Building firms, power-line crews and hillside growers have to move heavy goods to places that no road or crane reaches. They hire helicopters or carry by hand. We sell to such operators and need a battery-electric octocopter drone that lifts goods on a hook, sets them down and lets go by remote command.

Two people bring it in a van, set it up with nothing more than a hex key, and fly it many times a day from a small clearing. Batteries are changed between flights by hand, without tools. It works in dust, on wet grass and in passing showers, from -10 to 40 °C. A part damaged in the field must be replaceable there or overnight.

If one rotor fails, the aircraft may drop its load but must then land under control. The pilot needs a remote stop that is separate from the flight controls. No single fault in that stop may halt the rotors in the air.

It is a premium product: buyers pay for lift and for little downtime, but they compare prices. We expect to sell 100 a year.

| Target | Value |
|---|---|
| Load on the hook | 200 kg |
| Hover with that load, all batteries fitted | 12 min |
| Mass with all batteries, no load | at most 200 kg |
| One battery unit, lifted by hand | at most 25 kg |
| Take-off area, rotors turning | within 4.5 m square |
| Packed for transport, seen from above | within 1.7 m square |
| Rotor blades above level ground | at least 400 mm |
| Touchdown without load, no damage | 1 m/s |

## Design

**Eight rotors over a 4.5 m clearing**

I budget 170 kg for the aircraft: 90 kg empty and four 20 kg batteries. With 200 kg on the hook it hovers at 370 kg.

Eight rotors on a ring in a 4.5 m square, with 5 per cent between them, could be 1.27 m across. That is 10.2 m² of disc and eight arms. Four coaxial pairs of 1,886 mm sweep 11.2 m² on four arms. Four single rotors would be simpler still, but losing one loses the aircraft. I choose the pairs. On a 2,800 mm wheelbase neighbouring axes stand 1,980 mm apart, which leaves 94 mm between discs and makes the square 3.88 m with the motors' slight cant.

Each arm then lifts 92.5 kg in full-load hover. I estimate that a pair lifts 130 kg at 1,695 rpm with 58 N·m on each shaft, which is 10.3 kW a rotor. Torque follows lift, so hover needs 58 × 92.5/130 = 41 N·m. A geared motor would be lighter, but it adds eight gearboxes that can seize. I take direct-drive outrunners with bought stators and magnets. At 0.3 N·m/A, 58 N·m draws 193 A, inside the controller's 200 A. The peak of 90 N·m draws 300 A and is allowed for 3 s.

That peak is meant for a rotor failure. A pair then lifts about 200 kg, so the surviving rotor gives at least half, 100 kg, against the 92.5 it needs, or 98 at 191 kg without load. The hook opens in 0.1 s, and the arm's share falls to 42.5 kg.

Hover power is 8 × 10.3 × (92.5/130)^1.5 = 49 kW, so twelve minutes take 9.9 kWh at the shafts. Four packs of 103.6 V and 29 Ah hold 12.0 kWh. Losses in motors and controllers come out of the difference.

At 2,150 rpm each blade pulls about 10 kN. The blades are 1.6 mm carbon-epoxy skins over foam, solid at root and tip. Each pivots on a 14 mm steel pin between acetal washers, so it folds by hand and spin opens it.

**An arm that folds and still carries 2,100 N**

The arm axis is 688 mm above the floor and the rotors are 870 mm beyond the hinge, so an arm folded downward would strike the ground. I fold the arms sideways through 135 degrees, each across the root of the next, where a nylon clip holds it. With the blades folded the aircraft covers about 1.47 m square.

I allow 2,100 N of upward pull at each peak-loaded pod. At the cross bolt, 344 mm from the centre, that is 2,100 × 1,056 mm = 2.2 kN·m. An 80 × 74 mm carbon tube, less its two bolt holes, sees 180 MPa there. Aluminium tubes of the same size would add about 4 kg. The holes raise the stress locally, so the tube's lay-up must be worked out for that and the first arm gets a proof load.

At the hinge the moment is 1.83 kN·m. Two milled 7075 sleeves meet face to face, with a 10 mm pin on one side and two M10 lock screws on the other. If the lower screw held the joint alone, 89 mm from the far edge, it would pull 20.5 kN, or 408 MPa in its 8 mm waist. I make it of 42CrMo4; its preload and the joint's fatigue over many flights a day must still be worked out.

Inboard, the tube is bonded into a milled block between two 4 mm decks. If the block took the whole moment, 2.43 kN·m over 104 mm gives 23 kN in each deck. Four 8 mm spring pins a deck share that and press on the plate with 183 MPa of the 240 it bears. Screw friction need not carry it.

**Batteries, hook and ground**

One 80 kg battery could not be lifted, so there are four packs, one on each side. Each slides down between grooved cheeks and is held by two ball-lock pins. One rail is 17 mm wide and the other 15, so a pack fits one way only. The deck socket floats 1.5 mm each way, so the rails steady the pack and the contacts do not. The pack's weight hangs on two eyes that rest on the cheeks.

The hook is a bought 300 kg release with two solenoids, each on its own 12 V supply, and a hand lever. It hangs on a gimbal whose upper bolt crosses a 50 × 60 mm box beam. At the opening for the gimbal, 200 kg gives 1,962 × 524/4 = 257 N·m and about 50 MPa. The opening has round ends because a swinging load twists the beam. On remote command one solenoid draws the latch with 60 N × 30 mm = 1.8 N·m, and 200 kg asks for 1.

The landing gear is 35 mm chrome-moly tube, bent soft and then tempered to a yield of 900 MPa. Its bends have a radius of 60 mm, in which aluminium would crack. Each leg sits in two rubber bushes that damp it.

**Making a hundred a year**

At this volume I mill, turn and laser-cut most metal pieces and print the red cover from PA12 powder. Moulds pay only where many pieces go on each aircraft: 8 fan covers, 32 corner guards, and 16 blades with their cores. Covers and guards get leaning edges where the mould halves shut on each other. Pods, controller cases and the packs' faces, ends and bases start as extrusions, so their ribs and fins run one way. The carbon tubes, bearings, stators, connectors, cells and most electronics are bought.

**Leads, assembly and service**

The packs feed a copper bus between the decks, and each controller has its own 160 A fuse. An arm's six leads cross the hinge as one sleeved loom. A full fold draws out 122 mm, and the spiral in the tube has 147 to give. The remote stop uses two lines, and only both together hold the rotors still, so one broken or live wire stops nothing.

Walls, bus and roots go on the bottom deck, and every plug on the bus is in before the top deck closes. Gear, sockets and flight controller follow, then arms, propellers and packs. The motor's foot screws go in through holes in its bell, so a motor is changed whole. An arm comes off with one plug, one pin with its clip, and two screws.

**Against the brief**

- 200 kg load: to be tested. I estimate 520 kg of rated lift against 370, or at most 400.
- 12 min hover: not met yet. 9.9 of 12.0 kWh is a thin margin before losses, and at 191 kg without load it is 10.7, which may well fall short. With a tenth lost it is 10.7/0.9 = 11.9, which leaves nothing to land on. The packs need larger cells, and a lone rotor then only just holds its arm until the hook opens. If all of the 9 kg left to 200 joins today's 57 kg of cells, they hold 12.0 × 66/57 = 13.9 kWh against 11.1/0.9 = 12.4 at 400 kg. That leaves a tenth to land on, so I must measure the losses before I choose, and may need cells that hold more per kilogram.
- Mass: not shown. Adding up the pieces gives nearer 191 kg than the 170 kg budget. The larger cells alone may take the 9 kg left to 200, so the wider gear's mass must be saved elsewhere.
- Battery unit: met, 20 kg, or up to 20 + 9/4 = 22 of 25 with larger cells, no tools.
- Take-off area: met, 3.88 m of 4.5.
- Packed size: met, about 1.47 m of 1.7.
- Blade height: met, about 455 mm at the lowest tip against 400.
- Touchdown at 1 m/s: to be tested. I estimate 740 MPa in the legs' knees against 900.
- Rotor failure: to be tested in flight, at 400 kg with the load. The lone rotor then has nothing to spare for control, so a higher peak torque must be worked out first.
- Remote stop: not met yet. No one faulty wire halts the rotors, but a broken one disables the stop, so the rotors do not start until a trial press has worked both lines. A wire or a sender that fails in flight still disables it, so the pilot needs a warning. One fault in a shared sender could halt the rotors in the air, so two senders come in the box, each with its own button for one line. Both lines still share one receiver and one hub board, and one fault inside either could do the same. Each line needs its own receiver, its own circuit on the board and a test with a fault in it. The stop is separate from the flight controls: both lines together clamp the throttles without the flight controller, which only opens the packs' switches afterwards.
- Two people and a hex key: met for unfolding, with one 8 mm key. Lifting the frame out of the van is not: without packs it weighs 191 − 80 = 111 kg, too much for two. It must roll out over a ramp on a braked cradle that also sets it down and picks it up.
- Field repair: to be tested. Propellers, motors, controllers and arms unscrew, but a broken root means opening the frame. How its top deck comes off 16 spring pins overnight must be worked out.
- Weather: to be tested. The motors are open, with only their bearings sealed. Their stators need a coating, and the cells must be sized for -10 °C and for the thin air at 40 °C.
- Price: not costed; it must be before release.

Two weak spots stay open. The arms must be folded in two rounds, because each lies across the next one's root; two people must try this. All pods share one 3 degree cant while the spin alternates, so the cant helps yaw on two arms and nearly cancels it on the other two. To help on all four, every upper rotor must turn clockwise and every lower one anticlockwise.

An empty frame with both left or both right arms folded tips over, so the crew folds before lifting out the last two packs, or folds opposite arms together. The landing gear's feet must stand wide enough for any order of folding and unfolding, but its legs no further out at the height of the lower blades, whose tips clear them by only about 50 mm. The stress in its knees and foot bends must be worked out anew, at 200 kg.

The model below has none of this yet. I hold it back until cells, stop and gear are changed; the cradle only has to be there for the first delivery.

design.py (build123d, millimetres) builds the pieces and their assembly, and ends with product, the parts list, where each made piece names the folder of its shop programs. Part 1 of 5:

FILE: design.py
"""Heavy-lift coaxial octocopter: four folding arms, eight rotors, four packs, 200 kg on the hook.

An arm's frame has x outward along the tube and y anticlockwise; a side's frame has x outward through its pack.
Both stand on the aircraft's centre line at the height of the arm axes. A motor's frame has z along its shaft.
"""
import math
from bisect import bisect
from typing import NamedTuple

from build123d import *


X, Y, Z = Vector(1, 0, 0), Vector(0, 1, 0), Vector(0, 0, 1)
BOTH = (-1, 1)
FINE_PITCH = {14: 1}
PITCH = {3: 0.5, 4: 0.7, 5: 0.8, 6: 1, 8: 1.25, 10: 1.5, 12: 1.75} | FINE_PITCH
CLEAR = {3: 3.4, 4: 4.5, 5: 5.5, 6: 6.6, 8: 9, 10: 10.5, 12: 12.2}
CORE = {3: 2.5, 4: 3.3, 5: 4.2, 6: 5, 8: 6.8, 10: 8.5, 14: 13}
LEAD_IN = 0.5
SUNK_D, SUNK_BELOW = {5: 11.36, 6: 13.6}, 0.08  # the countersinks for ISO 10642, and how far its head then lies below the face
REAM_STOCK = 0.2  # what a reamer takes off the diameter


class Holes(NamedTuple):
    """A pattern of like holes, from their mouths at `at` along `way`. kind: "plain", "reamed", "tapped", or "blind" (tapped, with a deeper core)."""
    at: list
    way: Vector
    d: float
    depth: float
    kind: str = "plain"
    sink: float = 0

    @property
    def core_depth(self):
        return self.depth + 2 * PITCH[self.d]

    @property
    def core_d(self):
        return self.d if self.kind == "plain" else round(self.d - REAM_STOCK, 1) if self.kind == "reamed" else CORE[self.d]


def sin(degrees):
    return math.sin(math.radians(degrees))


def cos(degrees):
    return math.cos(math.radians(degrees))


def tan(degrees):
    return math.tan(math.radians(degrees))


def circle_of(radius, angles, z=0):
    return [(radius * cos(a), radius * sin(a), z) for a in angles]


# ---- Layout
WHEELBASE = 2800
POD_X = WHEELBASE / 2
ARM_Z = 688
ARMS = [Pos(0, 0, ARM_Z) * Rot(0, 0, 225 + 90 * k) for k in range(4)]  # front left, front right, rear right, rear left
SIDES = [Pos(0, 0, ARM_Z) * Rot(0, 0, 270 + 90 * k) for k in range(4)]  # front, right, rear, left
CENTRE = Pos(0, 0, ARM_Z)

# ---- Centre frame
DECK_T, DECK_GAP, DECK_HALF = 4, 100, 270
DECK_IN = DECK_GAP / 2
DECK_OUT = DECK_IN + DECK_T
EAR_X, EAR_HALF = 366, 54
WALL_X, WALL_DEPTH, WALL_HALF = 262, 12, 180
WALL_WEB, WALL_FLANGE, WALL_POST, WALL_POCKET_R, WALL_PORT_Z = 2, 9, 20, 9, 28
WALL_SCREW_Y = (-170, -115, 115, 170)
CLAMP_X = (330, 358)
BLOCK_X, BLOCK_D, BLOCK_RAIL_W, BLOCK_SCREW_Y, BLOCK_BLEND = (185, 297), 86, 14, 22, 6.5
BLOCK_TOP_X, BLOCK_FLOOR_X = (195, 283), 191.5
# The dowels are coiled spring pins in drilled holes, driven through each deck once it lies in place; they give to the holes' scatter and stand proud by their chamfer
DOWEL_X = {1: (217, 261), -1: (209, 287)}  # in the top and the bottom deck
DOWEL_D, DOWEL_L, DOWEL_CHAMFER, DOWEL_ROOM = 8, 16, 2, 1
DOWEL_DEPTH = DOWEL_L - DECK_T - DOWEL_CHAMFER
CLAMP_T, CLAMP_HALF, CLAMP_SLIT, CLAMP_BOLT_Y = 10, 53, 1, 46
CLAMP_RIM, CLAMP_WINDOW_Y, CLAMP_WINDOW_R = 3.5, 41, 3.2
CORNER_SEAL_T, CORNER_SEAL_SQUEEZE = 6, 1  # foam, behind the inner clamp
DRAIN_AT, DRAIN_D = (236, 32), 6  # in the floor, for dew
HOSE_Y, HOSE_BORE, HOSE_D, HOSE_GRIP, HOSE_OUT = -34, 5, 8, 10, 6  # from each deck socket's spigot out through the floor
SPARE_MOUNT_X, SPARE_MOUNT_HALF = 149, 9  # two spare mounts beside the red cover, closed with set screws
CROSS_BOLT_X = 344
CABLE_HOLE_D, CAMERA_HOLE_D = 25, 16  # each passes its lead's plug; a split grommet then closes round the lead
TRAY_GROMMETS, BOTTOM_GROMMETS = [(17, 66), (-17, 66), (-8, -66)], [(42, -116), (-42, -116)]
HATCH, TRAY, TRAY_SCREW = (136, 160), (164, 176), (75, 60)  # under the red cover, wide enough for the hub board
TRAY_GASKET_T, TRAY_GASKET_SEAT = 1, 0.8
TRAY_Z = DECK_OUT + TRAY_GASKET_SEAT
TRAY_TOP = TRAY_Z + DECK_T

# ---- Arms and their hinges
TUBE_D, TUBE_WALL, SOCKET_CORE_D = 80, 3, 79.4
# The tubes are ground outside and have a glass ply under each socket, which keeps the carbon off the metal. Glass beads in the
# toughened epoxy hold the bond line; it is injected through the rivet, screw and feed holes until it stands at the mouth
BOND_LINE, FEED_HOLE_D = 0.2, 3
SOCKET_D = TUBE_D + 2 * BOND_LINE
ROOT_TUBE_X, TUBE_END_X = 187, 1435
HINGE_X, HINGE_Y, FOLD = 530, 52, 135
FLANGE_T, FLANGE_HALF_H, FLANGE_CORNER = 18, 50, 6
SLEEVE_L, SLEEVE_D, SLEEVE_SEAT, SLEEVE_WAY_D = 118, 87, 16, 64
RIB_HALF, RIB_END_Z, SLEEVE_BLEND = 4, 46.5, 10.5
PAD_Y, PAD_HALF, BAND_Y, BAND_HALF, BAND_R = 45.5, 19, 42.8, 15, 6.5
RIVET_X = (30, 70, 110)
KNUCKLE_R, KNUCKLE_HALF, KNUCKLE_PLAY = 10, 29, 0.5
RELIEF_Y, RELIEF_R = 38, 3.2
HINGE_PIN_D, BUSH_D, BUSH_L, BUSH_FLANGE_D, BUSH_FLANGE_T = 10, 12, 15, 18, 1
FORK_HALF = KNUCKLE_HALF + BUSH_FLANGE_T + 0.2
LOCK_Y, LOCK_Z, LOCK_D, LOCK_THREAD, LOCK_TRAVEL = -41, 39, 10, 12, 39
LOCK_HEAD_D, LOCK_HEAD_L, LOCK_KEY, LOCK_KEY_DEPTH = 17, 12, 8, 7
LOCK_WASHER = (10.7, 16.6, 2)  # bore, outside and height of a wedge-locking pair
LOCK_SHOULDER, LOCK_MOUTH_D = 2, 13.5  # a taper behind the thread and a countersink, so that the closing arm pushes a loose screw back
LOCK_SEAT_X = FLANGE_T + LOCK_WASHER[2]
LOCK_SPOTS = [(LOCK_Y, s * LOCK_Z) for s in BOTH]
FOLDED_OFFSET = (HINGE_X + HINGE_Y) * cos(45) + HINGE_Y  # from the centre to the axis of a folded arm
CLIP_ALONG, CLIP_W, CLIP_LIP_D, CLIP_WRAP = 315, 24, 7.5, 23
CLIP_BACK, CLIP_FOOT_HALF, CLIP_SCREW_Z, CLIP_FLOOR, CLIP_SUNK, CLIP_BLEND = 49, 18, 10, 6, 7, 3.2
CLIP_WALL, CLIP_RELIEF = 5, (24, 105)  # the jaws are relieved inside, between these angles from the back, so that a hand can spring them
CLIP_ROOT, CLIP_SPRING = 32, 4  # the angle from the back at which a jaw bends, and how far
POST_HALF, POST_SCREW_Z, POST_FACE, POST_T, POST_NECK, POST_BLEND = 31, 24, (18, -CLIP_W / 2), 10, 6, 8.5
ANTENNA_X, ANTENNA_D, ANTENNA_TOP, SADDLE_TOP, SADDLE_BOTTOM = 399, 24, 105, 52, 37
ROOT_SOCKET_D, ROOT_SOCKET_L, ROOT_EAR_Z, ROOT_EAR_W, ROOT_EAR_SINK, ROOT_EAR_T = 50, 30, 36.5, 10, 5, 2.5
ROOT_PLUG_D, ROOT_PLUG_GRIP, ROOT_PLUG_NOSE = 48, 20, (44, 22)  # short enough for the arm's cable way to swing off it
LOOM_D, BUNG_T = 22, 8

# ---- Pods
POD_HALF_L, POD_HALF_W, POD_SEAT_Z, POD_RECESS, POD_CORNER, CANT = 76, 55, 55, 1.5, 11, 3
POD_WALL = 3.5
POD_LEAD_Z, SUPPLY_X, POD_WINDOW_R, SUPPLY_WINDOW, PHASE_WINDOW = 18.5, 49, 5.5, (20, 32), (38, 19)
PHASE_PITCH, PHASE_PIN_Z, PHASE_ELBOW_Y, PHASE_CRANK, PHASE_BARREL = 11, 15, 49.5, 60, 12  # each contact's crimp barrel is cranked toward the motor
POD_ROOM, POD_ROOM_DEPTH, POD_ROOM_R = (88, 95), 36, 12  # beyond the tube's end the webs carry nothing and are milled away
SHEAR_X = (-55, 15)
BACK_T, BACK_SCREW_Y = 2, 48
CAP_HALF_W, CAP_HALF_H, CAP_T, CAP_BOSS_T, CAP_BOSS_W, CAP_RING_D, CAP_RING_W = 75, 54, 4, 9, 84, 68, 4
CAP_SCREW_Y, CAP_SCREW_Z = 63, (-22, 0, 22)
SCALLOPS, SCALLOP_PITCH, SCALLOP_Y, SCALLOP_D, SCALLOP_DEPTH = 5, 13, 41, 8, 4
CAP_POCKET, CAP_POCKET_DEPTH = (70, 88), 5.5
GASKET_T, GASKET_SEAT, GASKET_RIM, SEAL_T, SEAL_SEAT, SEAL_RIM = 1.5, 1.2, 4, 2, 1.6, 2  # both squeezed by a fifth
CASE_HALF_H, CASE_T, CASE_FIN_Y, CASE_HUMP_Y, CASE_HUMP_HALF = 40, 17, 30, 53, (23, 16)
FIN_T, FIN_PITCH, FIN_BEVEL, FIN_NOTCH_Z, FIN_NOTCH_W, FIN_NOTCH_DEPTH = 2.6, 7, 5, 13, 5, 3
CASE_PAD_X, CASE_PAD_HALF_H, CASE_PAD_BEVEL = (57, 68), 24, 2
CASE_ROOM_HALF, CASE_ROOM_DEPTH, HUMP_ROOM_HALF, HUMP_ROOM_DEPTH, CASE_ROOM_R = (62, 31), 14, (13, 28), 48, 6.5
HUMP_FOOT_HALF = (19.5, 30)  # the capacitors' room is wider as far as the fins reach
CASE_SCREW_X, CASE_SCREW_Z, CASE_SPOT_D = 68, 35.5, 10

# ---- Motors: 36 slots, 32 poles
NECK_D, NECK_H, FOOT_CIRCLE, FOOT_ANGLES = 84, 27, 73, (30, 150, 210, 330)
SPOKES, SPOKE_T, WINDOW_R, WINDOW_FLOOR, WINDOW_CORNER = 6, 6, (28, 54.5), 20, 6.5
LEAD_SLOT_Y, LEAD_SLOT, LEAD_SLOT_DEPTH, PHASE_X, SENSOR_AT = 32.5, (28, 12), WINDOW_FLOOR + 0.5, (-9, 0, 9), (4.5, 4.3)
BEARING_BORE, BEARING_D, BEARING_W, BEARING_Z = 25, 47, 12, (16, 65)  # 6005-2RS C3
BALL_CIRCLE, BALL_D = 37, 6.35
FIXED_SEAT_R, FLOATING_SEAT_R = BEARING_D / 2 - 0.005, BEARING_D / 2 + 0.005  # K7 and H7: the bearing by the foot takes the thrust both ways, the other one slides
CIRCLIP_T, CIRCLIP_GROOVE = 1.75, (49.5, 1.85)  # DIN 472, 47 x 1.75
WAVE_T, WAVE_SEAT, SPRING_BITE = 0.5, 2, 0.2  # thin springs are drawn a little into what they press on
STACK_Z, STACK_H, STATOR_BORE, STATOR_D, SLOTS, TOOTH_W, END_TURN = 37, 40, 116, 154.5, 36, 6, 7
BASE_H = STACK_Z + STACK_H
POLES, MAGNET_T, MAGNET_W = 32, 3.5, 12.5
DRUM_D, DRUM_BORE, DRUM_Z, DRUM_TOP = 168, 163, 25, 93
DRUM_BEVEL, DRUM_SEAM_Z, DRUM_SEAM_W, DRUM_SEAM_DEPTH = 1.5, 33, 1, 0.4
GUARD_T, GUARD_D, GUARD_CIRCLE = 1.5, 158, 99
SHAFT_FLANGE_D, SHAFT_FLANGE_Z, SHAFT_FLANGE_TOP, PILOT_D, PILOT_TOP, SHAFT_BORE = 62, 81, 91, 24, 109, 14
SHAFT_BORE_TOP = 98  # closed toward the propeller, against rain
NUT_THREAD, NUT_D, NUT_H = 20, 32, 10
NUT_OVERHANG, THREAD_RELIEF_D, THREAD_RELIEF_W = 0.5, 18.4, 2  # the inner ring stands beyond the journal only so far that the nut clamps it
BELL_Z, BELL_TOP, BELL_HUB_D, PROP_FACE_Z, BELL_WINDOW_R, BELL_SPOKE_T = 87, 96, 70, 103, (40, 76), 12
PROP_CIRCLE, PROP_ANGLES = 49, (45, 135, 225, 315)
BELL_SCREW_ANGLES, BELL_ACCESS_D = (0, 180), 10.5  # the foot screws go in through the bell, so that the motor is fitted and changed whole
FAN_D, FAN_TOP, FAN_T, FAN_VENTS, FAN_VENT_W, FAN_VANES, FAN_CIRCLE = 192, 102.5, 2.5, 30, 11, 12, 124
FAN_RIM_Z, FAN_RIM_T, FAN_RIM_LEAN = BELL_TOP - 1, 2, 5  # the mould's halves shut on each other in the notches, so the rim leans
THIRDS = (0, 120, 240)

# ---- Propellers
PIVOT_Y, PIVOT_D, PIVOT_HEAD_D, PIVOT_HEAD_T = 52.5, 14, 20, 4
SEAT_T, SEAT_END_D, SEAT_MID_D, SEAT_SINK = 15, 50, 66, 8
WASHER_D, WASHER_T, ROOT_D, ROOT_T = 44, 1, 50, 14
BLADE_Z = PROP_FACE_Z + SEAT_T + WASHER_T + ROOT_T / 2
PLATE_Z = BLADE_Z + ROOT_T / 2 + WASHER_T
PLATE_T, PLATE_END_D, PLATE_WAIST, PLATE_SLOT = 6, 48, 20, (56, 9)
PRESSURE_CAP_D, PRESSURE_CAP_T = 22, 4
DISC_SPRING, DISC_SEAT = (18.3, 35.5, 0.9), 1.45  # DIN 2093 C 35.5, 2.05 high when free: 730 N as fitted, and 5 N m of friction at the blade
CAP_BOSS_D, PLATE_LIFT = 18, 0.25  # a boss under the cap centres the spring, and stops the plate when a flapping blade lifts it
CAP_BOSS_H = DISC_SEAT - PLATE_LIFT
BLADE_BUSH = (PIVOT_D, 18, ROOT_T)  # bore, outside, length
TRAILING_T, CAMBER = 1.2, 0.04
BLADE_ROWS = [  # radius, nose ahead of the pivot line, chord, nose height, pitch angle, thickness, share of aerofoil
    (55, 23, 46, 0, 0, 12.5, 0), (82, 23, 46, 0, 0, 12.5, 0), (110, 31, 56, 5, 11, 13, 0.5), (150, 38, 87, 13, 20, 13.5, 1),
    (200, 41, 114, 16, 19.5, 13.5, 1), (250, 41, 113, 15.5, 18.5, 13, 1), (330, 40, 107, 15, 17, 12, 1), (450, 38, 98, 13.5, 15, 10, 1),
    (600, 35, 84, 11, 12.5, 8, 1), (750, 28, 67, 8.5, 10, 6, 1), (850, 19, 54, 7, 8.5, 4.5, 1), (900, 11, 45, 6.5, 8, 4, 1),
    (925, -1, 31, 4.5, 7.5, 3, 1), (943, -15, 11, 2.5, 7.5, 2, 1)]
# The skin is laid in each half of the mould and closed over a foam core. Root and tip are filled out solid with tape, which at the root is looped round the eye
PLY_T, BLADE_PLIES = 0.2, [("twill", 45, 2), ("tape", 0, 5), ("twill", 0, 1)]  # carbon-epoxy prepreg from the outside in: weave, angle to the span, plies
BLADE_SKIN = PLY_T * sum(plies for _, _, plies in BLADE_PLIES)
FOAM_SPAN, FOAM_NOSE, FOAM_TAIL = (150, 630), (0.06, 0.1), (0.8, 0.58)  # the core's first and last radius, and its edges there as shares of the chord
FOAM_PEG_ROWS, FOAM_PEG_D = (2, -3), 5  # two pegs; the core stands on them in the lower half of the mould, and the paint seals them

# ---- Packs: their frame lies in the middle of the lid's underside
PACK_X, PACK_Z, PACK_HALF_T, PACK_HALF_W, PACK_WALL_H = 338, 68, 62, 175, 287
FACE_T, FACE_WALL, FACE_RIBS, FACE_RIB_PITCH, FACE_RIB_W = 6, 2.8, 13, 22.4, (12, 5)
FACE_SCREW_Y = 170
FLUTE_L, FLUTE_W, FLUTE_DEPTH = 316, 6, 3.5  # the ribs are hollowed from inside, short of the sealing faces
FACE_SCREW_Z = [-PACK_WALL_H / 2 + n * FACE_RIB_PITCH for n in (-4.5, -1.5, 1.5, 4.5)]
END_HALF, END_WALL, END_BAND_HALF, END_POST = PACK_HALF_T - FACE_T, 3, 30, (10, 15)
END_INNER_Y = PACK_HALF_W - 1 - END_WALL
RAIL_W, RAIL_Y, RAIL_ROOT_Y, RAIL_TOP, RAIL_EDGE = 17, 183.5, 171.5, -12, 0.5  # a rail ends short of the hanger's eye, so that it can grow on a hot pack
RAIL_FLARE = (PACK_HALF_W - 1 - RAIL_ROOT_Y) * tan(30)  # a 60 degree dovetail holds it in the pack's end
RAIL_BLADE, RAIL_PLAY = {1: RAIL_W, -1: 15}, 0.3  # one rail and its groove are narrower, so that a pack only goes in with its plug inward
RAIL_TAPER, RAIL_NOSE = (3, 10), 2.5  # the lead-in at a rail's lower end, on its flanks and on its back
VENT_AT, VENT_D, VENT_HEAD = (19.5, -35), 14, (17, 3.5)  # M14 x 1, behind the cheeks
LID_T, LID_ROOM, LEDGE_W, LEDGE_Z, LEDGE_HALF, LID_SCREW_Y = 14, 11, 8, 5, 150, (-80, 0, 80)
NOSE_X, NOSE_HALF, NOSE_SCREW_X, NOSE_SCREW_Y, NOSE_LEDGE = -121, 62, (-115, -69), 55, (14, 10)
KEY_X, KEY_SIZE, KEY_DEPTH, GAUGE_Y, GAUGE_SIZE = -49, (28, 84), 1.5, -128, (7, 37)
BASE_T, BASE_WALL, BASE_FINS, BASE_FIN_PITCH, BASE_SLOT = 12, 2.2, 11, 6.5, 4.2
BASE_HOLLOWS = ((44, 8), (58, 4))  # middle and width, on either side of the corner screws
CORNER, CORNER_H, CORNER_WALL, CORNER_CAP, CORNER_SCREW, CORNER_SINK = 28, 24, 4, 5, 10, 2
CORNER_LEAN = 4  # of a corner guard's free edges, along which the mould's halves shut
GUARD_BUSH = (4.3, 6, CORNER_CAP - CORNER_SINK)  # bore, outside, length: the screw clamps through it, not through the guard
HANGER_T, HANGER_HALF, HANGER_Y, HANGER_WIDE_Y, HANGER_DROP, HANGER_SCREW_Y = 8, 24, 142, 163, 12, (147, 157)
HANGER_TIE = (17.5, 168)  # a screw on each side of the strap, close to the eye: at 18 g, 1.8 kN on the eye bends the plate with 100 MPa of its 240
STRAP_W, STRAP_T, STRAP_HALF, STRAP_ARCH_HALF, STRAP_RISE = 22, 3, 173, 112, 14
STRAP_TRAVEL, STRAP_PLAY, STRAP_BOSS_W = 7, 0.3, 8.4  # each slotted end slides on a boss of its hanger, and the lifted strap stands 40 off the lid
CHEEK_T, CHEEK_X, CHEEK_TOP, CHEEK_KNEE, CHEEK_GROOVE, CHEEK_POCKET = 10, 368, 58, (300, 4), 4.5, 3.5  # a rail has 1 of play at its back and 3 of flank in its groove
LUG_W, LUG_H, LUG_GAP, CHEEK_BLEND, CHEEK_LEAD_IN, CHEEK_BEVEL_X = 8, 16, RAIL_W + 1, 3.5, 3, 310
PACK_PIN_Z, PACK_PIN_D, PACK_PIN_L, PACK_PIN_PLAY = 66, 5, 40, 0.06  # a ball-lock pin is 5.5 over its balls and takes 5 H11; both lugs are reamed in line
EYE_SLOT = (7, 5.5)  # in the hanger, as long as the pack's play
CELLS, CELL_PITCH, CELL_W, CELL_H, CELL_GAP, PAD_T, MAT_T = 28, 11.2, 104, 232, 0.6, 20, 0.5
LINER_T = END_HALF - CELL_W / 2
CELL_Z = MAT_T - PACK_WALL_H
BMS_X, BMS_SCREW = (-16, 46), (30, 146)
PLUG_X, SOCKET_BODY, SOCKET_SCREW_Y, SOCKET_BOTTOM, SOCKET_LEAD_X = 236, (36, 84), 54, 26, 244
SOCKET_FLOAT, SOCKET_GASKET_T, SOCKET_GASKET_SEAT, SOCKET_FLANGE_T = 1.5, 1.5, 1, 3  # the socket follows the plug, and the rails carry the pack
SOCKET_BUSH = (4.3, 6, SOCKET_GASKET_SEAT + SOCKET_FLANGE_T, 14, 1)  # bore, outside, length, and the flange's diameter and thickness
SOCKET_Z = DECK_OUT + SOCKET_GASKET_SEAT
BLADE_WAYS, PLUG_BLADE_L = ((16, 20, 3), (-11, 20, 3), (33, 6, 2)), 27  # plus, minus and signals: middle, width and thickness, each with a chamber of its own
SHUTTER_T, SHUTTER_SEAT, SHUTTER_SLIT = 3, 2.5, 0.4  # its slits wipe the blades and close when the pack is out

# ---- Landing gear
GEAR_D, GEAR_R, GEAR_LEAN, GEAR_SPLAY = 35, 60, 9.5, 13
# Chrome-moly tube, as on light aircraft; aluminium would crack in bends as tight as these. It is bent soft, then hardened and tempered in a jig to a yield of 900 MPa.
# Each leg rocks in two rubber bushes, which also damp it. A touchdown at 1 m/s gives 6 g and 740 MPa in the knee if the feet slide, and 15 to 18 g and 730 MPa in the foot bends if they grip
LEG_WALL, LOOP_WALL, GEAR_HRC = 2, 1.5, 34
FOOT_Y, FOOT_OUTER, FOOT_INNER, ARCH_H, LOOP_H = 388, 363, 173, 270, 355
LEG_Z, LEG_END_X = 608, 196
COUPLING_D, COUPLING_L, COUPLING_EAR, COUPLING_SCREW, COUPLING_SCREW_Z, GEAR_SLIT, GEAR_SEAT_D = 41, 46, (31, 16), 25, 13, 2, 35.1
COUPLING_BLEND, COUPLING_SPOT_D = 5.5, 9
SPIGOT_PLAY, SPIGOT_BORE, SPIGOT_L = 0.3, 24, 120
LEG_SOCKET_X, LEG_SOCKET_L, LEG_SOCKET_HALF, LEG_SOCKET_BOTTOM, LEG_FOOT_T, LEG_SCREW_PITCH = 248, 100, 30, -21, 7, 20
LEG_WAY_D, LEG_BUSH_SEAT_D, LEG_BUSH = 39, 45, (34.5, 46, 22)  # the bush's bore, outside and length when free; the way between the two is the bump stop

# ---- Sling and electrics
BEAM_W, BEAM_H, BEAM_WALL, BEAM_SCREW_X, BEAM_PIN_DROP, BEAM_WINDOW_L = 50, 60, 4, 15, 40, 130  # a closed box: a swinging load twists it
LINK_W, LINK_T, LINK_PITCH, LINK_END, TONGUE_T, SHACKLE_PLAY = 40, 28, 44, 16, 16, 1.5  # loose in both eyes, as a shackle is
GIMBAL_SLEEVE = (12.5, 16, BEAM_W - 2 * BEAM_WALL)  # bore, outside, length: it keeps the bolt from crushing the beam
HOOK_SLEEVE = (*GIMBAL_SLEEVE[:2], TONGUE_T + 2)  # the link swings on it, not on the bolt's thread
JAW_PIVOT, JAW_SEAT_Z, JAW_SEAT_R, JAW_RAMP, JAW_T, JAW_OPEN = (-22, -100), -121, 9, 30, 14, 80  # the seat keeps the ring plumb under the bolt
JAW_TIP, THROAT_X, THROAT_Z = (34, -106, -114), (-10, 22), -86  # the tip's end, top and underside
LATCH_PIVOT, LATCH_ROLLER_R, LATCH_T, LATCH_OPEN = (32, -72), 4, 8, 10  # its roller lies under the jaw's tip, in line with its pivot
BUS_HALF, BUS_T, BUS_POST, BUS_SOCKET_X, BUS_PAIR_Y, BUS_PIN_Y, BUS_PIN_D = 90, 2, 35, 75, 17, 7.5, 8
MAIN_W, MAIN_PIN_Y, MAIN_PIN_D = 38, 10, 12  # the packs' sockets
FEED_X, FEED_PIN_Y, FEED_PIN_D = 28, 6, 4
FOOT_L, POST_L, POST_D = 25, 30, 16
BUS_CREEPAGE = 3.5  # the insulator stands out beyond the copper at the rim and in every hole
BUS_Z = -DECK_IN + FOOT_L
BUS_TOP = BUS_Z + 3 * BUS_T
HUB_HALF, HUB_T, HUB_Z = 65, 1.6, BUS_TOP + POST_L
UNIT_X, UNIT_SCREW_Y, CAMERA_AT, CAMERA_SCREW_X, STOP_AT = 175, 60, (75, -150), 22, (-75, -170)
MOUNT_AT, MOUNT_H, UNIT_FOOT_T = (48, 32), 10, 5
RECEIVER_AT, RECEIVER_SIZE, EAR_T = (42, -66), (32, 22, 24), 3
POWER_D, PACK_LEAD_D, PHASE_D, SIGNAL_D, THIN_D, SENSOR_D = 8, 9, 7.5, 4, 3, 2
GROMMET_LEAD_D = 5
PILOT_PLUG, RECEIVER_PLUG, SIGNAL_PLUG_L, SIGNAL_PLUG_IN, PILOT_PORT_Z, RECEIVER_PORT_Z = (22, 8), (15, 6), 14, 8, 14, 19

# ---- Red cover: a flat crown with a bevel on each side, and a round-nosed lobe that slopes down toward each arm
COVER_H, COVER_TOP_HALF, COVER_BEVEL, COVER_EDGE_R = 60, 77, 38, 5
COVER_SIDE, COVER_SIDE_HALF, COVER_WAIST_R = 98, 42, 60
LOBE_AT, LOBE_R, LOBE_RIDGE, LOBE_SLOPE, LOBE_CROWN_R = 100, 23, 86, 32, 130
STAR_HALF, STAR_CORNER, STAR_RIBS, STAR_DEPTH, STAR_ROUND, STAR_LEAN = 63, 33, (5, 7), 3, 2, 25
COVER_VENT_Z, COVER_VENT_D = 50, 4  # for the barometer
COVER_DRAIN_X, COVER_DRAIN_W, COVER_DRAIN_H = 11, 6, 8
COVER_WALL, COVER_SCREW, COVER_SCREW_SEAT, COVER_WELL_D = 2.5, 107, 3, 8.5


# ======== Features that many pieces share
def drill(*patterns):
    """Takes these hole patterns out of the part in hand."""
    for h in patterns:
        with Locations(*[Plane(p, z_dir=h.way) for p in h.at]):
            down = (Align.CENTER, Align.CENTER, Align.MIN)
            Cylinder(h.d / 2, h.depth, align=down, mode=Mode.SUBTRACT)
            if h.kind == "blind":
                Cylinder(h.core_d / 2, h.core_depth, align=down, mode=Mode.SUBTRACT)
            if h.sink:
                Cone(h.sink / 2, h.d / 2, (h.sink - h.d) / 2, align=down, mode=Mode.SUBTRACT)


def turned(profile, plane=Plane.XZ):
    """The half section of a round piece, from (radius, height) corners."""
    with BuildSketch(plane) as half:
        outline(profile)
    return half.sketch


def outline(corners, mode=Mode.ADD):
    """A polygon in the sketch in hand, whichever way round its corners are listed."""
    turn = sum(a[0] * b[1] - b[0] * a[1] for a, b in zip(corners, corners[1:] + corners[:1]))
    Polygon(*(corners if turn > 0 else corners[::-1]), align=None, mode=mode)


def mirrored(half):
    """The corners of an outline that is symmetric about its first axis, from those on one side."""
    return half + [(u, -v) for u, v in half[::-1] if v]


def block(x, y, z, mode=Mode.ADD):
    """A box between these pairs of limits."""
    with Locations((min(x), min(y), min(z))):
        Box(abs(x[1] - x[0]), abs(y[1] - y[0]), abs(z[1] - z[0]), align=Align.MIN, mode=mode)


def rod(at, way, d, length, mode=Mode.ADD):
    with Locations(Plane(at, z_dir=way)):
        Cylinder(d / 2, length, align=(Align.CENTER, Align.CENTER, Align.MIN), mode=mode)


def hollow_corners(sketch):
    """The inside corners of a sketch, which a cutter or a die leaves round."""
    def filled(v):
        return sum(any(f.is_inside(Vector(v) + Vector(cos(a), sin(a)) * 0.1) for f in sketch.faces()) for a in range(7, 360, 15))
    return [v for v in sketch.vertices() if filled(v) > 12.5]


def eighths(half_w, half_h, dx, dy):
    """A rectangle with its corners cut off."""
    return mirrored([(half_w, half_h - dy), (half_w - dx, half_h), (dx - half_w, half_h), (-half_w, half_h - dy)])


def in_plan(frames, *spots):
    """Where these spots of each frame lie, seen from above."""
    return [tuple((f * Pos(*s)).position)[:2] for f in frames for s in spots]


# ======== Standard parts
def socket_key(across, top, depth):
    with BuildSketch(Plane.XY.offset(top)) as key:
        RegularPolygon(across / 2, 6, major_radius=False)
    extrude(key.sketch, amount=-depth, mode=Mode.SUBTRACT)


def shank(d, length):
    tip = min(0.12 * d, 0.6)
    return [(0, -length), (d / 2 - tip, -length), (d / 2, tip - length)]


def make_cap_screw(d, length):  # ISO 4762
    head, key = {3: (5.5, 2.5), 4: (7, 3), 5: (8.5, 4), 6: (10, 5), 8: (13, 6), 12: (18, 10)}[d]
    with BuildPart() as screw:
        revolve(turned(shank(d, length) + [(d / 2, 0), (head / 2, 0), (head / 2, 0.9 * d), (head / 2 - 0.09 * d, d), (0, d)]), Axis.Z)
        socket_key(key, d, 0.55 * d)
    return screw.part


def make_button_screw(d, length):  # ISO 7380
    head, key = {3: (5.7, 2), 4: (7.6, 2.5), 5: (9.5, 3)}[d]
    high = 0.55 * d
    with BuildPart() as screw:
        revolve(turned(shank(d, length) + [(d / 2, 0), (head / 2, 0), (head / 2, 0.15 * high), (0.45 * head, 0.4 * high), (0.2 * head, high), (0, high)]), Axis.Z)
        socket_key(key, high, 0.6 * high)
    return screw.part


def make_sunk_screw(d, length):  # ISO 10642
    with BuildPart() as screw:
        revolve(turned(shank(d, length) + [(d / 2, -0.62 * d), (1.12 * d, 0), (0, 0)]), Axis.Z)
        socket_key({5: 3, 6: 4}[d], 0, 0.44 * d)
    return screw.part


def make_set_screw(d, length):  # ISO 4026
    with BuildPart() as screw:
        revolve(turned(shank(d, length) + [(d / 2, 0), (0, 0)]), Axis.Z)
        socket_key(d / 2, 0, 1.56)
    return screw.part


def make_dowel(d, length):  # ISO 8748; the coils are drawn as one wall
    r, bore, tip = d / 2 + 0.02, d / 4, d / 2 - 0.2
    with BuildPart() as dowel:
        revolve(turned([(bore, 0), (tip, 0), (r, DOWEL_CHAMFER), (r, length - DOWEL_CHAMFER), (tip, length), (bore, length)]), Axis.Z)
    return dowel.part


def make_nut(d, across, high, collar=0):  # ISO 4035, or ISO 7040 with its collar
    corner = across / 2 / cos(30)
    edge = (corner - across / 2) * 0.8
    with BuildPart() as nut:
        with BuildSketch():
            RegularPolygon(corner, 6)
        extrude(amount=high)
        revolve(turned([(d / 2, 0), (across / 2, 0), (corner + 0.01, edge), (corner + 0.01, high - edge), (across / 2, high), (d / 2, high)]), Axis.Z, mode=Mode.INTERSECT)
        if collar:
            revolve(turned([(d / 2, high), (0.47 * across, high), (0.4 * across, high + collar), (d / 2, high + collar)]), Axis.Z)
    return nut.part


def make_shaft_nut():  # slotted, with a nylon ring that locks it either way round
    with BuildPart() as nut:
        revolve(turned([(NUT_THREAD / 2, 0), (NUT_D / 2 - 2, 0), (NUT_D / 2, 2), (NUT_D / 2, NUT_H - 1), (NUT_D / 2 - 1, NUT_H), (NUT_THREAD / 2, NUT_H)]), Axis.Z)
        with PolarLocations(NUT_D / 2, 4):
            Box(4, 4, 2 * NUT_H, mode=Mode.SUBTRACT)
    return nut.part


def make_ring(bore, outside, high):
    with BuildPart() as ring:
        revolve(turned([(bore / 2, 0), (outside / 2, 0), (outside / 2, high), (bore / 2, high)]), Axis.Z)
    return ring.part


def make_bearing_outer():
    r = BEARING_D / 2
    with BuildPart() as ring:
        revolve(turned([(16.3, 0.3), (r - 3.3, 0.3), (r - 3.3, 0), (r, 0), (r, BEARING_W), (r - 3.3, BEARING_W), (r - 3.3, BEARING_W - 0.3), (16.3, BEARING_W - 0.3)]), Axis.Z)
        with Locations((0, 0, BEARING_W / 2)):  # the balls, drawn as one ring
            Torus(BALL_CIRCLE / 2, BALL_D / 2)
    return ring.part


def make_bearing_inner():
    with BuildPart() as ring:
        add(make_ring(BEARING_BORE, 32, BEARING_W))
        with Locations((0, 0, BEARING_W / 2)):
            Torus(BALL_CIRCLE / 2, BALL_D / 2 + 0.08, mode=Mode.SUBTRACT)
    return ring.part


def make_rivet():  # 4 mm, set through a grip of 6
    with BuildPart() as rivet:
        revolve(turned([(0, 2.4), (2.2, 1.75), (3.5, 0), (2, 0), (2, -6), (3.5, -6), (2.2, -7.75), (0, -8.4)]), Axis.Z)
    return rivet.part


def make_e_clip():  # DIN 6799, size 8
    with BuildPart() as clip:
        with BuildSketch():
            Circle(8)
            Circle(4, mode=Mode.SUBTRACT)
            with Locations((6, 0)):
                Rectangle(12, 6.6, mode=Mode.SUBTRACT)
        extrude(amount=1)
    return clip.part


def make_circlip():  # DIN 472
    r = CIRCLIP_GROOVE[0] / 2
    with BuildPart() as clip:
        with BuildSketch():
            Circle(r)
            with Locations((1, 0)):
                Circle(r - 3.4, mode=Mode.SUBTRACT)
            with Locations((r, 0)):
                Rectangle(16, 12, mode=Mode.SUBTRACT)
            with PolarLocations(r - 3.5, 2, -21, 42, endpoint=True):  # the eyes for the pliers
                Circle(3)
                Circle(1.25, mode=Mode.SUBTRACT)
        extrude(amount=CIRCLIP_T)
    return clip.part


def make_wave_spring():
    r, rise = BEARING_D / 2 - 0.2, WAVE_SEAT + SPRING_BITE - WAVE_T
    under = [(-17, 0), (-12, 0), (-3, rise), (3, rise), (12, 0), (17, 0)]
    with BuildPart() as wave:
        with BuildSketch(Plane.YZ.offset(12)):
            outline(under + [(y, z + WAVE_T) for y, z in under[::-1]])
        extrude(amount=r - 11)
    with BuildPart() as spring:
        with PolarLocations(0, 4):
            add(wave.part)
        add(make_ring(2 * r - 6, 2 * r, 2 * WAVE_SEAT), mode=Mode.INTERSECT)
    return spring.part


def make_disc_spring():  # DIN 2093
    bore, outside, thick = DISC_SPRING
    high = DISC_SEAT + SPRING_BITE
    with BuildPart() as spring:
        revolve(turned([(bore / 2, high - thick), (outside / 2, 0), (outside / 2, thick), (bore / 2, high)]), Axis.Z)
    return spring.part


def make_flanged_bush(bore, outside, length, flange_d, flange_t):
    with BuildPart() as bush:
        revolve(turned([(bore / 2, 0), (outside / 2, 0), (outside / 2, length), (flange_d / 2, length), (flange_d / 2, length + flange_t), (bore / 2, length + flange_t)]), Axis.Z)
    return bush.part


def make_bush():
    with BuildPart() as bush:
        r, tight = HINGE_PIN_D / 2, BUSH_D / 2 + 0.02
        revolve(turned([(r, -BUSH_L), (tight - 0.3, -BUSH_L), (tight, 1 - BUSH_L), (tight, 0), (BUSH_FLANGE_D / 2, 0), (BUSH_FLANGE_D / 2, BUSH_FLANGE_T), (r, BUSH_FLANGE_T)]), Axis.Z)
    return bush.part


def make_grommet():
    """Its slit, through which it is laid round the lead, is drawn closed"""
    r, bore = CABLE_HOLE_D / 2, GROMMET_LEAD_D / 2
    with BuildPart() as grommet:
        revolve(turned([(r - 3.5, -2), (r, -2), (r + 1, 0), (r, 0), (r, DECK_T), (r + 2.5, DECK_T), (r + 2.5, DECK_T + 2), (bore, DECK_T + 2), (bore, DECK_T - 1), (r - 3.5, DECK_T - 1)]), Axis.Z)
    return grommet.part


# ======== Landing gear: the front frame; the rear one is the same, turned
LOOP_PLANE = Plane((0, -FOOT_Y, GEAR_D / 2), x_dir=X, z_dir=(0, -cos(GEAR_LEAN), sin(GEAR_LEAN)))
LOOP_HALF = [(FOOT_OUTER - LOOP_H * tan(GEAR_SPLAY), LOOP_H), (FOOT_OUTER, 0), (FOOT_INNER, 0), (FOOT_INNER - ARCH_H * tan(GEAR_SPLAY), ARCH_H)]
LOOP_CORNERS = LOOP_HALF + [(-u, v) for u, v in LOOP_HALF[::-1]]


def leg_line(side):
    """A leg's foot on the loop, its way up, its knee, and its way in under the deck."""
    start = LOOP_PLANE.from_local_coords((side * LOOP_HALF[0][0], LOOP_H))
    up = LOOP_PLANE.y_dir * cos(GEAR_SPLAY) - X * side * sin(GEAR_SPLAY)
    return start, up, start + up * ((LEG_Z - start.Z) / up.Z), Vector(-side, 1, 0).normalized()


def leg_frame(side):
    start, up, _, inward = leg_line(side)
    return Plane(start, x_dir=inward - up * inward.dot(up), z_dir=up).location


def leg_socket_frame(side):
    _, _, knee, inward = leg_line(side)
    return Plane(knee + inward * (-knee.dot(inward) - LEG_SOCKET_X), x_dir=inward * side, z_dir=Z).location


def leg_corners():
    start, up, knee, inward = leg_line(1)
    rise, run = (knee - start).length, -knee.dot(inward) - LEG_END_X
    bend = up.get_angle(inward)
    return [(0, 0, 0), (0, 0, rise), (run * sin(bend), 0, rise + run * cos(bend))]


GEARS = [Location(), Rot(0, 0, 180)]
LEGS = [g * leg_frame(s) for g in GEARS for s in BOTH]
LEG_SOCKETS = [g * leg_socket_frame(s) for g in GEARS for s in BOTH]
COUPLINGS = [g * Plane(leg_line(s)[0], x_dir=LOOP_PLANE.z_dir, z_dir=-s * leg_line(s)[1]).location for g in GEARS for s in BOTH]
LEG_SOCKET_TOP = ARM_Z - DECK_OUT - LEG_Z
LEG_ARM_Y = leg_socket_frame(1).inverse().position.Y  # the arm's axis, as a leg socket has it
LEG_SCREW_X = [n * LEG_SCREW_PITCH for n in (-1, 0, 1)]
LEG_SOCKET_HOLES = {name: Holes([(x, LEG_ARM_Y + s * BLOCK_SCREW_Y, z) for x in LEG_SCREW_X], Z, CLEAR[6], LEG_SOCKET_TOP - z)
                    for name, s, z in (("body", 1, LEG_SOCKET_BOTTOM), ("foot", -1, LEG_SOCKET_TOP - LEG_FOOT_T))}
LEG_DOWEL_ROOMS = Holes([(x - LEG_SOCKET_X, LEG_ARM_Y + s * BLOCK_SCREW_Y, LEG_SOCKET_TOP) for x in DOWEL_X[-1] for s in BOTH], -Z, DOWEL_D + 1, DOWEL_CHAMFER + DOWEL_ROOM)
LEG_BUSH_SEATS = [Holes([(s * LEG_SOCKET_L / 2, 0, 0)], -s * X, LEG_BUSH_SEAT_D, LEG_BUSH[2], sink=LEG_BUSH_SEAT_D + 2 * LEAD_IN) for s in BOTH]
COUPLING_SPOTS = [(COUPLING_SCREW, -COUPLING_EAR[1] / 2, s * COUPLING_SCREW_Z) for s in BOTH]
COUPLING_HOLES = [Holes([(x, y - 2, z) for x, y, z in COUPLING_SPOTS], Y, COUPLING_SPOT_D, 2), Holes(COUPLING_SPOTS, Y, CLEAR[5], COUPLING_EAR[1] / 2),
                  Holes([(x, GEAR_SLIT / 2, z) for x, _, z in COUPLING_SPOTS], Y, 5, (COUPLING_EAR[1] - GEAR_SLIT) / 2, "tapped")]
SPIGOT_IN_LOOP, SPIGOT_IN_LEG = ((GEAR_D - SPIGOT_PLAY) / 2 - wall for wall in (LOOP_WALL, LEG_WALL))
SPIGOT_OUTSIDE = [(SPIGOT_IN_LOOP - 1, -SPIGOT_L / 2), (SPIGOT_IN_LOOP, 1 - SPIGOT_L / 2), (SPIGOT_IN_LOOP, 0),
                  (SPIGOT_IN_LEG, 0), (SPIGOT_IN_LEG, SPIGOT_L / 2 - 1), (SPIGOT_IN_LEG - 1, SPIGOT_L / 2)]


def bent_tube(corners, wall):
    with BuildPart() as tube:
        with BuildLine() as path:
            FilletPolyline(*corners, radius=GEAR_R)
        with BuildSketch(Plane(corners[0], z_dir=Vector(corners[1]) - Vector(corners[0]))):
            Circle(GEAR_D / 2)
            Circle(GEAR_D / 2 - wall, mode=Mode.SUBTRACT)
        sweep(path=path.wire())
    return tube.part


def make_gear_loop():
    return bent_tube([(u, v, 0) for u, v in LOOP_CORNERS], LOOP_WALL)


def make_leg():
    return bent_tube(leg_corners(), LEG_WALL)


def make_spigot():
    with BuildPart() as spigot:
        revolve(turned(SPIGOT_OUTSIDE + [(SPIGOT_BORE / 2, SPIGOT_L / 2), (SPIGOT_BORE / 2, -SPIGOT_L / 2)]), Axis.Z)
    return spigot.part


def coupling_section():
    with BuildSketch() as section:
        Circle(COUPLING_D / 2)
        RectangleRounded(*COUPLING_EAR, 1.5, align=(Align.MIN, Align.CENTER))
        fillet(hollow_corners(section.sketch_local), COUPLING_BLEND)
        Circle(GEAR_SEAT_D / 2, mode=Mode.SUBTRACT)
    return section.sketch


def make_coupling():
    with BuildPart() as coupling:
        extrude(coupling_section(), amount=COUPLING_L / 2, both=True)
        block((0, COUPLING_D), (-GEAR_SLIT / 2, GEAR_SLIT / 2), (-COUPLING_L, COUPLING_L), Mode.SUBTRACT)
        drill(*COUPLING_HOLES)
    return coupling.part


def leg_socket_section():
    with BuildSketch(Plane.YZ) as section:
        half, toe, top, under = LEG_SOCKET_HALF, LEG_ARM_Y - BLOCK_SCREW_Y - BLOCK_RAIL_W / 2, LEG_SOCKET_TOP, LEG_SOCKET_TOP - LEG_FOOT_T
        outline([(top * cos(45), top * sin(45)), (top * tan(22.5), top), (toe, top), (toe, under), (-half, under), (-half, LEG_SOCKET_BOTTOM), (0, LEG_SOCKET_BOTTOM)])
        Circle(top)
        fillet(hollow_corners(section.sketch_local), BLOCK_BLEND)
        Circle(LEG_WAY_D / 2, mode=Mode.SUBTRACT)
    return section.sketch


def make_leg_socket():
    """The two legs of a frame enter their sockets square to each other, so neither can slide out."""
    with BuildPart() as socket:
        extrude(leg_socket_section(), amount=LEG_SOCKET_L / 2, both=True)
        drill(*LEG_BUSH_SEATS, *LEG_SOCKET_HOLES.values(), LEG_DOWEL_ROOMS)
    return socket.part


def make_leg_bush():
    return make_ring(*LEG_BUSH)


# ======== Centre frame
WALL_SPOTS = [(WALL_X, y) for y in WALL_SCREW_Y]
CLAMP_SPOTS = [(x, s * CLAMP_BOLT_Y) for x in CLAMP_X for s in BOTH] + [(CROSS_BOLT_X, 0)]
BLOCK_SPOTS = [(x, s * BLOCK_SCREW_Y) for x in (BLOCK_FLOOR_X, *(LEG_SOCKET_X + x for x in LEG_SCREW_X)) for s in BOTH]
BLOCK_TOP_SPOTS = [(x, s * BLOCK_SCREW_Y) for x in BLOCK_TOP_X for s in BOTH]
DOWEL_SPOTS = {deck: [(x, s * BLOCK_SCREW_Y) for x in DOWEL_X[deck] for s in BOTH] for deck in BOTH}
SPARE_SPOTS = {4: [(s * SPARE_MOUNT_X, 0) for s in BOTH], 3: [(s * SPARE_MOUNT_X + a * SPARE_MOUNT_HALF, b * SPARE_MOUNT_HALF) for s in BOTH for a in BOTH for b in BOTH]}
TRAY_SPOTS = [(a * TRAY_SCREW[0], b * TRAY_SCREW[1]) for a in BOTH for b in BOTH]
BEAM_SPOTS = [(a * BEAM_SCREW_X, b * WALL_X) for a in BOTH for b in BOTH]

BUS_SPOTS = [(a * BUS_POST, b * BUS_POST) for a in BOTH for b in BOTH]
CONVERTER_SIDES, RADIO_SIDE = SIDES[1:3], SIDES[3]
UNIT_SPOTS = in_plan([*CONVERTER_SIDES, RADIO_SIDE], *[(UNIT_X, s * UNIT_SCREW_Y) for s in BOTH])
RECEIVER_SPOTS = [(RECEIVER_AT[0] + s * CAMERA_SCREW_X, RECEIVER_AT[1]) for s in BOTH]
CAMERA_SPOTS = [(CAMERA_AT[0] + s * CAMERA_SCREW_X, CAMERA_AT[1]) for s in BOTH]
COVER_SPOTS = [(a * COVER_SCREW, b * COVER_SCREW) for a in BOTH for b in BOTH]
MOUNT_SPOTS = [(a * MOUNT_AT[0], b * MOUNT_AT[1]) for a in BOTH for b in BOTH]
SOCKET_SPOTS = [(PLUG_X, s * SOCKET_SCREW_Y) for s in BOTH]
DECK_DOWEL_HOLES = {deck: Holes([(*p, DECK_T) for p in in_plan(ARMS, *DOWEL_SPOTS[deck])], -Z, DOWEL_D, DECK_T) for deck in BOTH}
TOP_DECK_HOLES = [Holes([(*p, DECK_T) for p in COVER_SPOTS + TRAY_SPOTS + SPARE_SPOTS[4] + in_plan(SIDES, *SOCKET_SPOTS)], -Z, 4, DECK_T, "tapped"),
                  Holes([(*p, DECK_T) for p in SPARE_SPOTS[3]], -Z, 3, DECK_T, "tapped"), DECK_DOWEL_HOLES[1],
                  Holes([(*p, DECK_T) for p in in_plan(ARMS, *BLOCK_TOP_SPOTS)], -Z, 6, DECK_T, sink=SUNK_D[5])]  # wide, so that a third of the plate stays under the cone
BOTTOM_DECK_HOLES = [Holes([(*p, DECK_T) for p in BUS_SPOTS + CAMERA_SPOTS], -Z, 4, DECK_T, "tapped"), DECK_DOWEL_HOLES[-1]]
TRAY_TAPS = Holes([(*p, DECK_T) for p in MOUNT_SPOTS + RECEIVER_SPOTS], -Z, 4, DECK_T, "tapped")
BLOCK_HOLES = {s: [Holes([(*p, s * DECK_IN) for p in spots], -s * Z, d, 11.5, "blind"), Holes([(*p, s * DECK_IN) for p in DOWEL_SPOTS[s]], -s * Z, DOWEL_D, DOWEL_DEPTH + DOWEL_ROOM)]
               for s, spots, d in ((-1, BLOCK_SPOTS, 6), (1, BLOCK_TOP_SPOTS, 5))}
BLOCK_FEED_HOLES = [Holes([(sum(BLOCK_X) / 2, s * BLOCK_D / 2, 0)], -s * Y, FEED_HOLE_D, 4) for s in BOTH]
BLOCK_SOCKET = Holes([(BLOCK_X[1], 0, 0)], -X, SOCKET_D, BLOCK_X[1] - ROOT_TUBE_X, sink=SOCKET_D + 2 * LEAD_IN)
WALL_HOLES = [*[Holes([(0, y, s * DECK_IN) for y in spots], -s * Z, 5, WALL_FLANGE, kind) for s in BOTH for spots, kind in ((WALL_SCREW_Y[1:3], "tapped"), (WALL_SCREW_Y[::3], "blind"))],
              Holes([(0, s * BEAM_SCREW_X, -DECK_IN) for s in BOTH], Z, 5, WALL_FLANGE, "tapped"),
              *[Holes([(0, s * WALL_HALF, t * WALL_PORT_Z) for t in BOTH], -s * Y, 5, 14, "blind") for s in BOTH]]
CLAMP_FOOT, CLAMP_JAW = ([(0, s * CLAMP_BOLT_Y, z) for s in BOTH] for z in (DECK_IN, CLAMP_SLIT / 2))
CLAMP_HOLES = {"cap": [Holes(CLAMP_FOOT, -Z, CLEAR[5], DECK_IN - CLAMP_SLIT / 2)], "saddle": [Holes(CLAMP_FOOT, -Z, 5, 10, "blind"), Holes(CLAMP_JAW, Z, 5, 17.5, "blind")]}


def deck_outline():
    """What both decks share: the square with an ear for each arm, and the holes for walls and clamps."""
    with BuildSketch() as deck:
        Rectangle(2 * DECK_HALF, 2 * (DECK_HALF - EAR_HALF / cos(45)))
        Rectangle(2 * (DECK_HALF - EAR_HALF / cos(45)), 2 * DECK_HALF)
        for angle in (45, 135):
            RectangleRounded(2 * EAR_X, 2 * EAR_HALF, 3, rotation=angle)
        with Locations(*in_plan(SIDES, *WALL_SPOTS), *in_plan(ARMS, *CLAMP_SPOTS)):
            Circle(CLEAR[5] / 2, mode=Mode.SUBTRACT)
    return deck.sketch


def top_deck_flat():
    with BuildSketch() as deck:
        add(deck_outline())
        with PolarLocations(PLUG_X, 4):
            RectangleRounded(*(size + 2 * SOCKET_FLOAT for size in SOCKET_BODY), 2, mode=Mode.SUBTRACT)
        RectangleRounded(*HATCH, 8, mode=Mode.SUBTRACT)
    return deck.sketch


def make_top_deck():
    with BuildPart() as deck:
        extrude(top_deck_flat(), amount=DECK_T)
        drill(*TOP_DECK_HOLES)
    return deck.part


def tray_flat():
    with BuildSketch() as tray:
        RectangleRounded(*TRAY, 12)
        for spots, d in ((TRAY_SPOTS, CLEAR[4]), (TRAY_GROMMETS, CABLE_HOLE_D)):
            with Locations(*spots):
                Circle(d / 2, mode=Mode.SUBTRACT)
    return tray.sketch


def make_pilot_tray():
    with BuildPart() as tray:
        extrude(tray_flat(), amount=DECK_T)
        drill(TRAY_TAPS)
    return tray.part


def tray_gasket_flat():
    with BuildSketch() as gasket:
        RectangleRounded(*TRAY, 12)
        RectangleRounded(*HATCH, 8, mode=Mode.SUBTRACT)
        with Locations(*TRAY_SPOTS):
            Circle(CLEAR[4] / 2, mode=Mode.SUBTRACT)
    return gasket.sketch


def corner_seal_flat():
    """It closes the bay round a root tube, between the decks and two cheeks."""
    with BuildSketch() as seal:
        RectangleRounded(2 * CLAMP_HALF, DECK_GAP + 2 * CORNER_SEAL_SQUEEZE, 1)
        Circle(TUBE_D / 2 - CORNER_SEAL_SQUEEZE, mode=Mode.SUBTRACT)
    return seal.sketch


def make_sheet_piece(flat, thickness):
    with BuildPart() as piece:
        extrude(flat, amount=thickness)
    return piece.part


def bottom_deck_flat():
    with BuildSketch() as deck:
        add(deck_outline())
        for spots, d in ((BEAM_SPOTS, CLEAR[5]), (in_plan(ARMS, *BLOCK_SPOTS), CLEAR[6]), (UNIT_SPOTS, CLEAR[4]), (BOTTOM_GROMMETS, CABLE_HOLE_D),
                         ([STOP_AT], 16.2), ([CAMERA_AT], CAMERA_HOLE_D), (in_plan(SIDES, DRAIN_AT), DRAIN_D), (in_plan(SIDES, (PLUG_X, HOSE_Y)), HOSE_D + 0.3)):
            with Locations(*spots):
                Circle(d / 2, mode=Mode.SUBTRACT)
    return deck.sketch


def make_bottom_deck():
    with BuildPart() as deck:
        extrude(bottom_deck_flat(), amount=DECK_T)
        drill(*BOTTOM_DECK_HOLES)
    return deck.part


def wall_pocket():
    """It leaves a web, a flange for each deck and a post for each cheek."""
    with BuildSketch(Plane.YZ.offset(-WALL_DEPTH / 2)) as pocket:
        RectangleRounded(2 * (WALL_HALF - WALL_POST), 2 * (DECK_IN - WALL_FLANGE), WALL_POCKET_R)
    return pocket.sketch


def make_side_wall():
    with BuildPart() as wall:
        Box(WALL_DEPTH, 2 * WALL_HALF, DECK_GAP)
        extrude(wall_pocket(), amount=WALL_DEPTH - WALL_WEB, mode=Mode.SUBTRACT)
        drill(*WALL_HOLES)
    return wall.part


def block_section():
    with BuildSketch(Plane.YZ.offset(BLOCK_X[0])) as section:
        Circle(BLOCK_D / 2)
        with GridLocations(2 * BLOCK_SCREW_Y, 0, 2, 1):
            Rectangle(BLOCK_RAIL_W, DECK_GAP)
        fillet(hollow_corners(section.sketch_local), BLOCK_BLEND)
        Circle(SOCKET_CORE_D / 2, mode=Mode.SUBTRACT)
    return section.sketch


def make_root_block():
    """The root tube is bonded in; four rails and their dowels turn the arm's moment into a push in one deck and a pull in the other."""
    with BuildPart() as root:
        extrude(block_section(), amount=BLOCK_X[1] - BLOCK_X[0])
        drill(BLOCK_SOCKET, *BLOCK_HOLES[-1], *BLOCK_HOLES[1], *BLOCK_FEED_HOLES)
    return root.part


def clamp_windows():
    """In the two corners between the tube, the deck and the bolts."""
    y, z, slant = CLAMP_WINDOW_Y, DECK_IN - CLAMP_RIM, (TUBE_D / 2 + CLAMP_RIM) / cos(45)
    with BuildSketch(Plane.YZ) as openings:
        for s in BOTH:
            outline([(s * y, z), (s * y, slant - y), (s * (slant - z), z)])
        fillet(openings.vertices(), CLAMP_WINDOW_R)
    return openings.sketch


def make_tube_clamp(half):
    with BuildPart() as clamp:
        with BuildSketch(Plane.YZ):
            outline([(-CLAMP_HALF, CLAMP_SLIT / 2), (CLAMP_HALF, CLAMP_SLIT / 2), (CLAMP_HALF, DECK_IN), (-CLAMP_HALF, DECK_IN)])
            Circle(TUBE_D / 2, mode=Mode.SUBTRACT)
        extrude(amount=CLAMP_T / 2, both=True)
        extrude(clamp_windows(), amount=CLAMP_T / 2, both=True, mode=Mode.SUBTRACT)
        drill(*CLAMP_HOLES[half])
    return clamp.part


LUG_X = [PACK_X + s * (LUG_GAP + LUG_W) / 2 for s in BOTH]
CHEEK_STEP_X, BEVEL_TIP = DECK_HALF + 5, 0.5


def cheek_holes(hand):
    """The cheek's inner face is y = 0, and it is thick toward hand."""
    outer, pin_y = hand * CHEEK_T, hand * CHEEK_T / 2
    screws = [(WALL_X, outer, s * WALL_PORT_Z) for s in BOTH]
    return [Holes(screws, -hand * Y, CLEAR[5], CHEEK_T), Holes(screws, -hand * Y, 9.5, 5.5),
            Holes([(LUG_X[1] + LUG_W / 2, pin_y, PACK_PIN_Z)], -X, PACK_PIN_D, LUG_GAP + 2 * LUG_W, "reamed", PACK_PIN_D + 2 * LEAD_IN)]


def rail_groove(hand):
    return [PACK_X + s * (RAIL_BLADE[hand] / 2 + RAIL_PLAY) for s in BOTH]


def make_cheek(hand):
    back, step, crown, bevel = WALL_X - WALL_DEPTH / 2, CHEEK_STEP_X, CHEEK_TOP + LUG_H, CHEEK_LEAD_IN + BEVEL_TIP
    lug = [(LUG_GAP / 2 + LUG_W, CHEEK_TOP), (LUG_GAP / 2 + LUG_W, crown), (LUG_GAP / 2 + CHEEK_LEAD_IN, crown), (LUG_GAP / 2, crown - CHEEK_LEAD_IN), (LUG_GAP / 2, CHEEK_TOP)]
    lugs = [(PACK_X + s * x, z) for s in (1, -1) for x, z in lug[::s]]
    with BuildPart() as cheek:
        with BuildSketch(Plane.XZ) as side:
            outline([(back, -DECK_IN), (CHEEK_KNEE[0], -DECK_IN), (CHEEK_X, CHEEK_KNEE[1]), (CHEEK_X, CHEEK_TOP), *lugs, (step, CHEEK_TOP), (step, DECK_IN), (back, DECK_IN)])
            fillet(hollow_corners(side.sketch_local), CHEEK_BLEND)
        extrude(amount=CHEEK_T, dir=hand * Y)
        with BuildSketch(Plane.XZ.offset(-hand * CHEEK_T)) as pockets:  # they leave a rim and a slanted rib
            rim, top = 6, CHEEK_TOP - 7
            outline([(CHEEK_X - rim - 8, CHEEK_KNEE[1] + 4), (PACK_X - 26, top), (step + rim, top), (step + rim, rim - DECK_IN), (CHEEK_KNEE[0] - 2, rim - DECK_IN)])
            outline([(CHEEK_X - rim, CHEEK_KNEE[1] + 4), (CHEEK_X - rim, top), (PACK_X - 18, top)])
            fillet(pockets.vertices(), CHEEK_BLEND)
        extrude(amount=CHEEK_POCKET, dir=-hand * Y, mode=Mode.SUBTRACT)
        block(rail_groove(hand), (0, hand * CHEEK_GROOVE), (-DECK_IN, crown), Mode.SUBTRACT)
        with BuildSketch(Plane.YZ.offset(step)):  # the bevel that steers the pack's corner guard
            outline([(0, CHEEK_TOP + BEVEL_TIP - bevel), (hand * bevel, CHEEK_TOP + BEVEL_TIP), (0, CHEEK_TOP + BEVEL_TIP)])
        extrude(amount=CHEEK_BEVEL_X - step, mode=Mode.SUBTRACT)
        with Locations(Plane((CHEEK_BEVEL_X, 0, CHEEK_TOP + BEVEL_TIP), x_dir=Z, z_dir=hand * Y)):
            Cone(bevel, 0, bevel, align=(Align.CENTER, Align.CENTER, Align.MIN), mode=Mode.SUBTRACT)
        drill(*cheek_holes(hand))
    return cheek.part


def make_pack_pin():
    """A ball-lock pin, whose handle hangs beside the cheek and is swung out to be gripped. Its balls, behind the inner lug, are drawn pressed in"""
    d = PACK_PIN_D - PACK_PIN_PLAY
    with BuildPart() as pin:
        revolve(turned(shank(d, PACK_PIN_L) + [(d / 2, 0), (5, 0), (5, 22), (4, 23), (2.5, 23), (2.5, 27), (0, 27)]), Axis.Z)
        with BuildSketch(Plane.XY.offset(14)):
            with Locations((14, 0)):
                SlotOverall(36, 8)
        extrude(amount=7)
    return pin.part


def cover_plan(inset):
    reach = Vector(LOBE_AT - COVER_SIDE, LOBE_AT - COVER_SIDE_HALF)
    flare = math.degrees(math.atan2(reach.X, reach.Y) + math.asin(LOBE_R / reach.length))  # each flank runs tangent into its lobe's nose
    with BuildSketch() as plan:
        with PolarLocations(0, 4):
            outline(mirrored([(0, 0), (LOBE_AT, LOBE_AT), (LOBE_AT + LOBE_R * cos(flare), LOBE_AT - LOBE_R * sin(flare)), (COVER_SIDE, COVER_SIDE_HALF)]))
        with GridLocations(2 * LOBE_AT, 2 * LOBE_AT, 2, 2):
            Circle(LOBE_R)
        fillet(hollow_corners(plan.sketch_local), COVER_WAIST_R)
        offset(amount=-inset)
    return plan.sketch
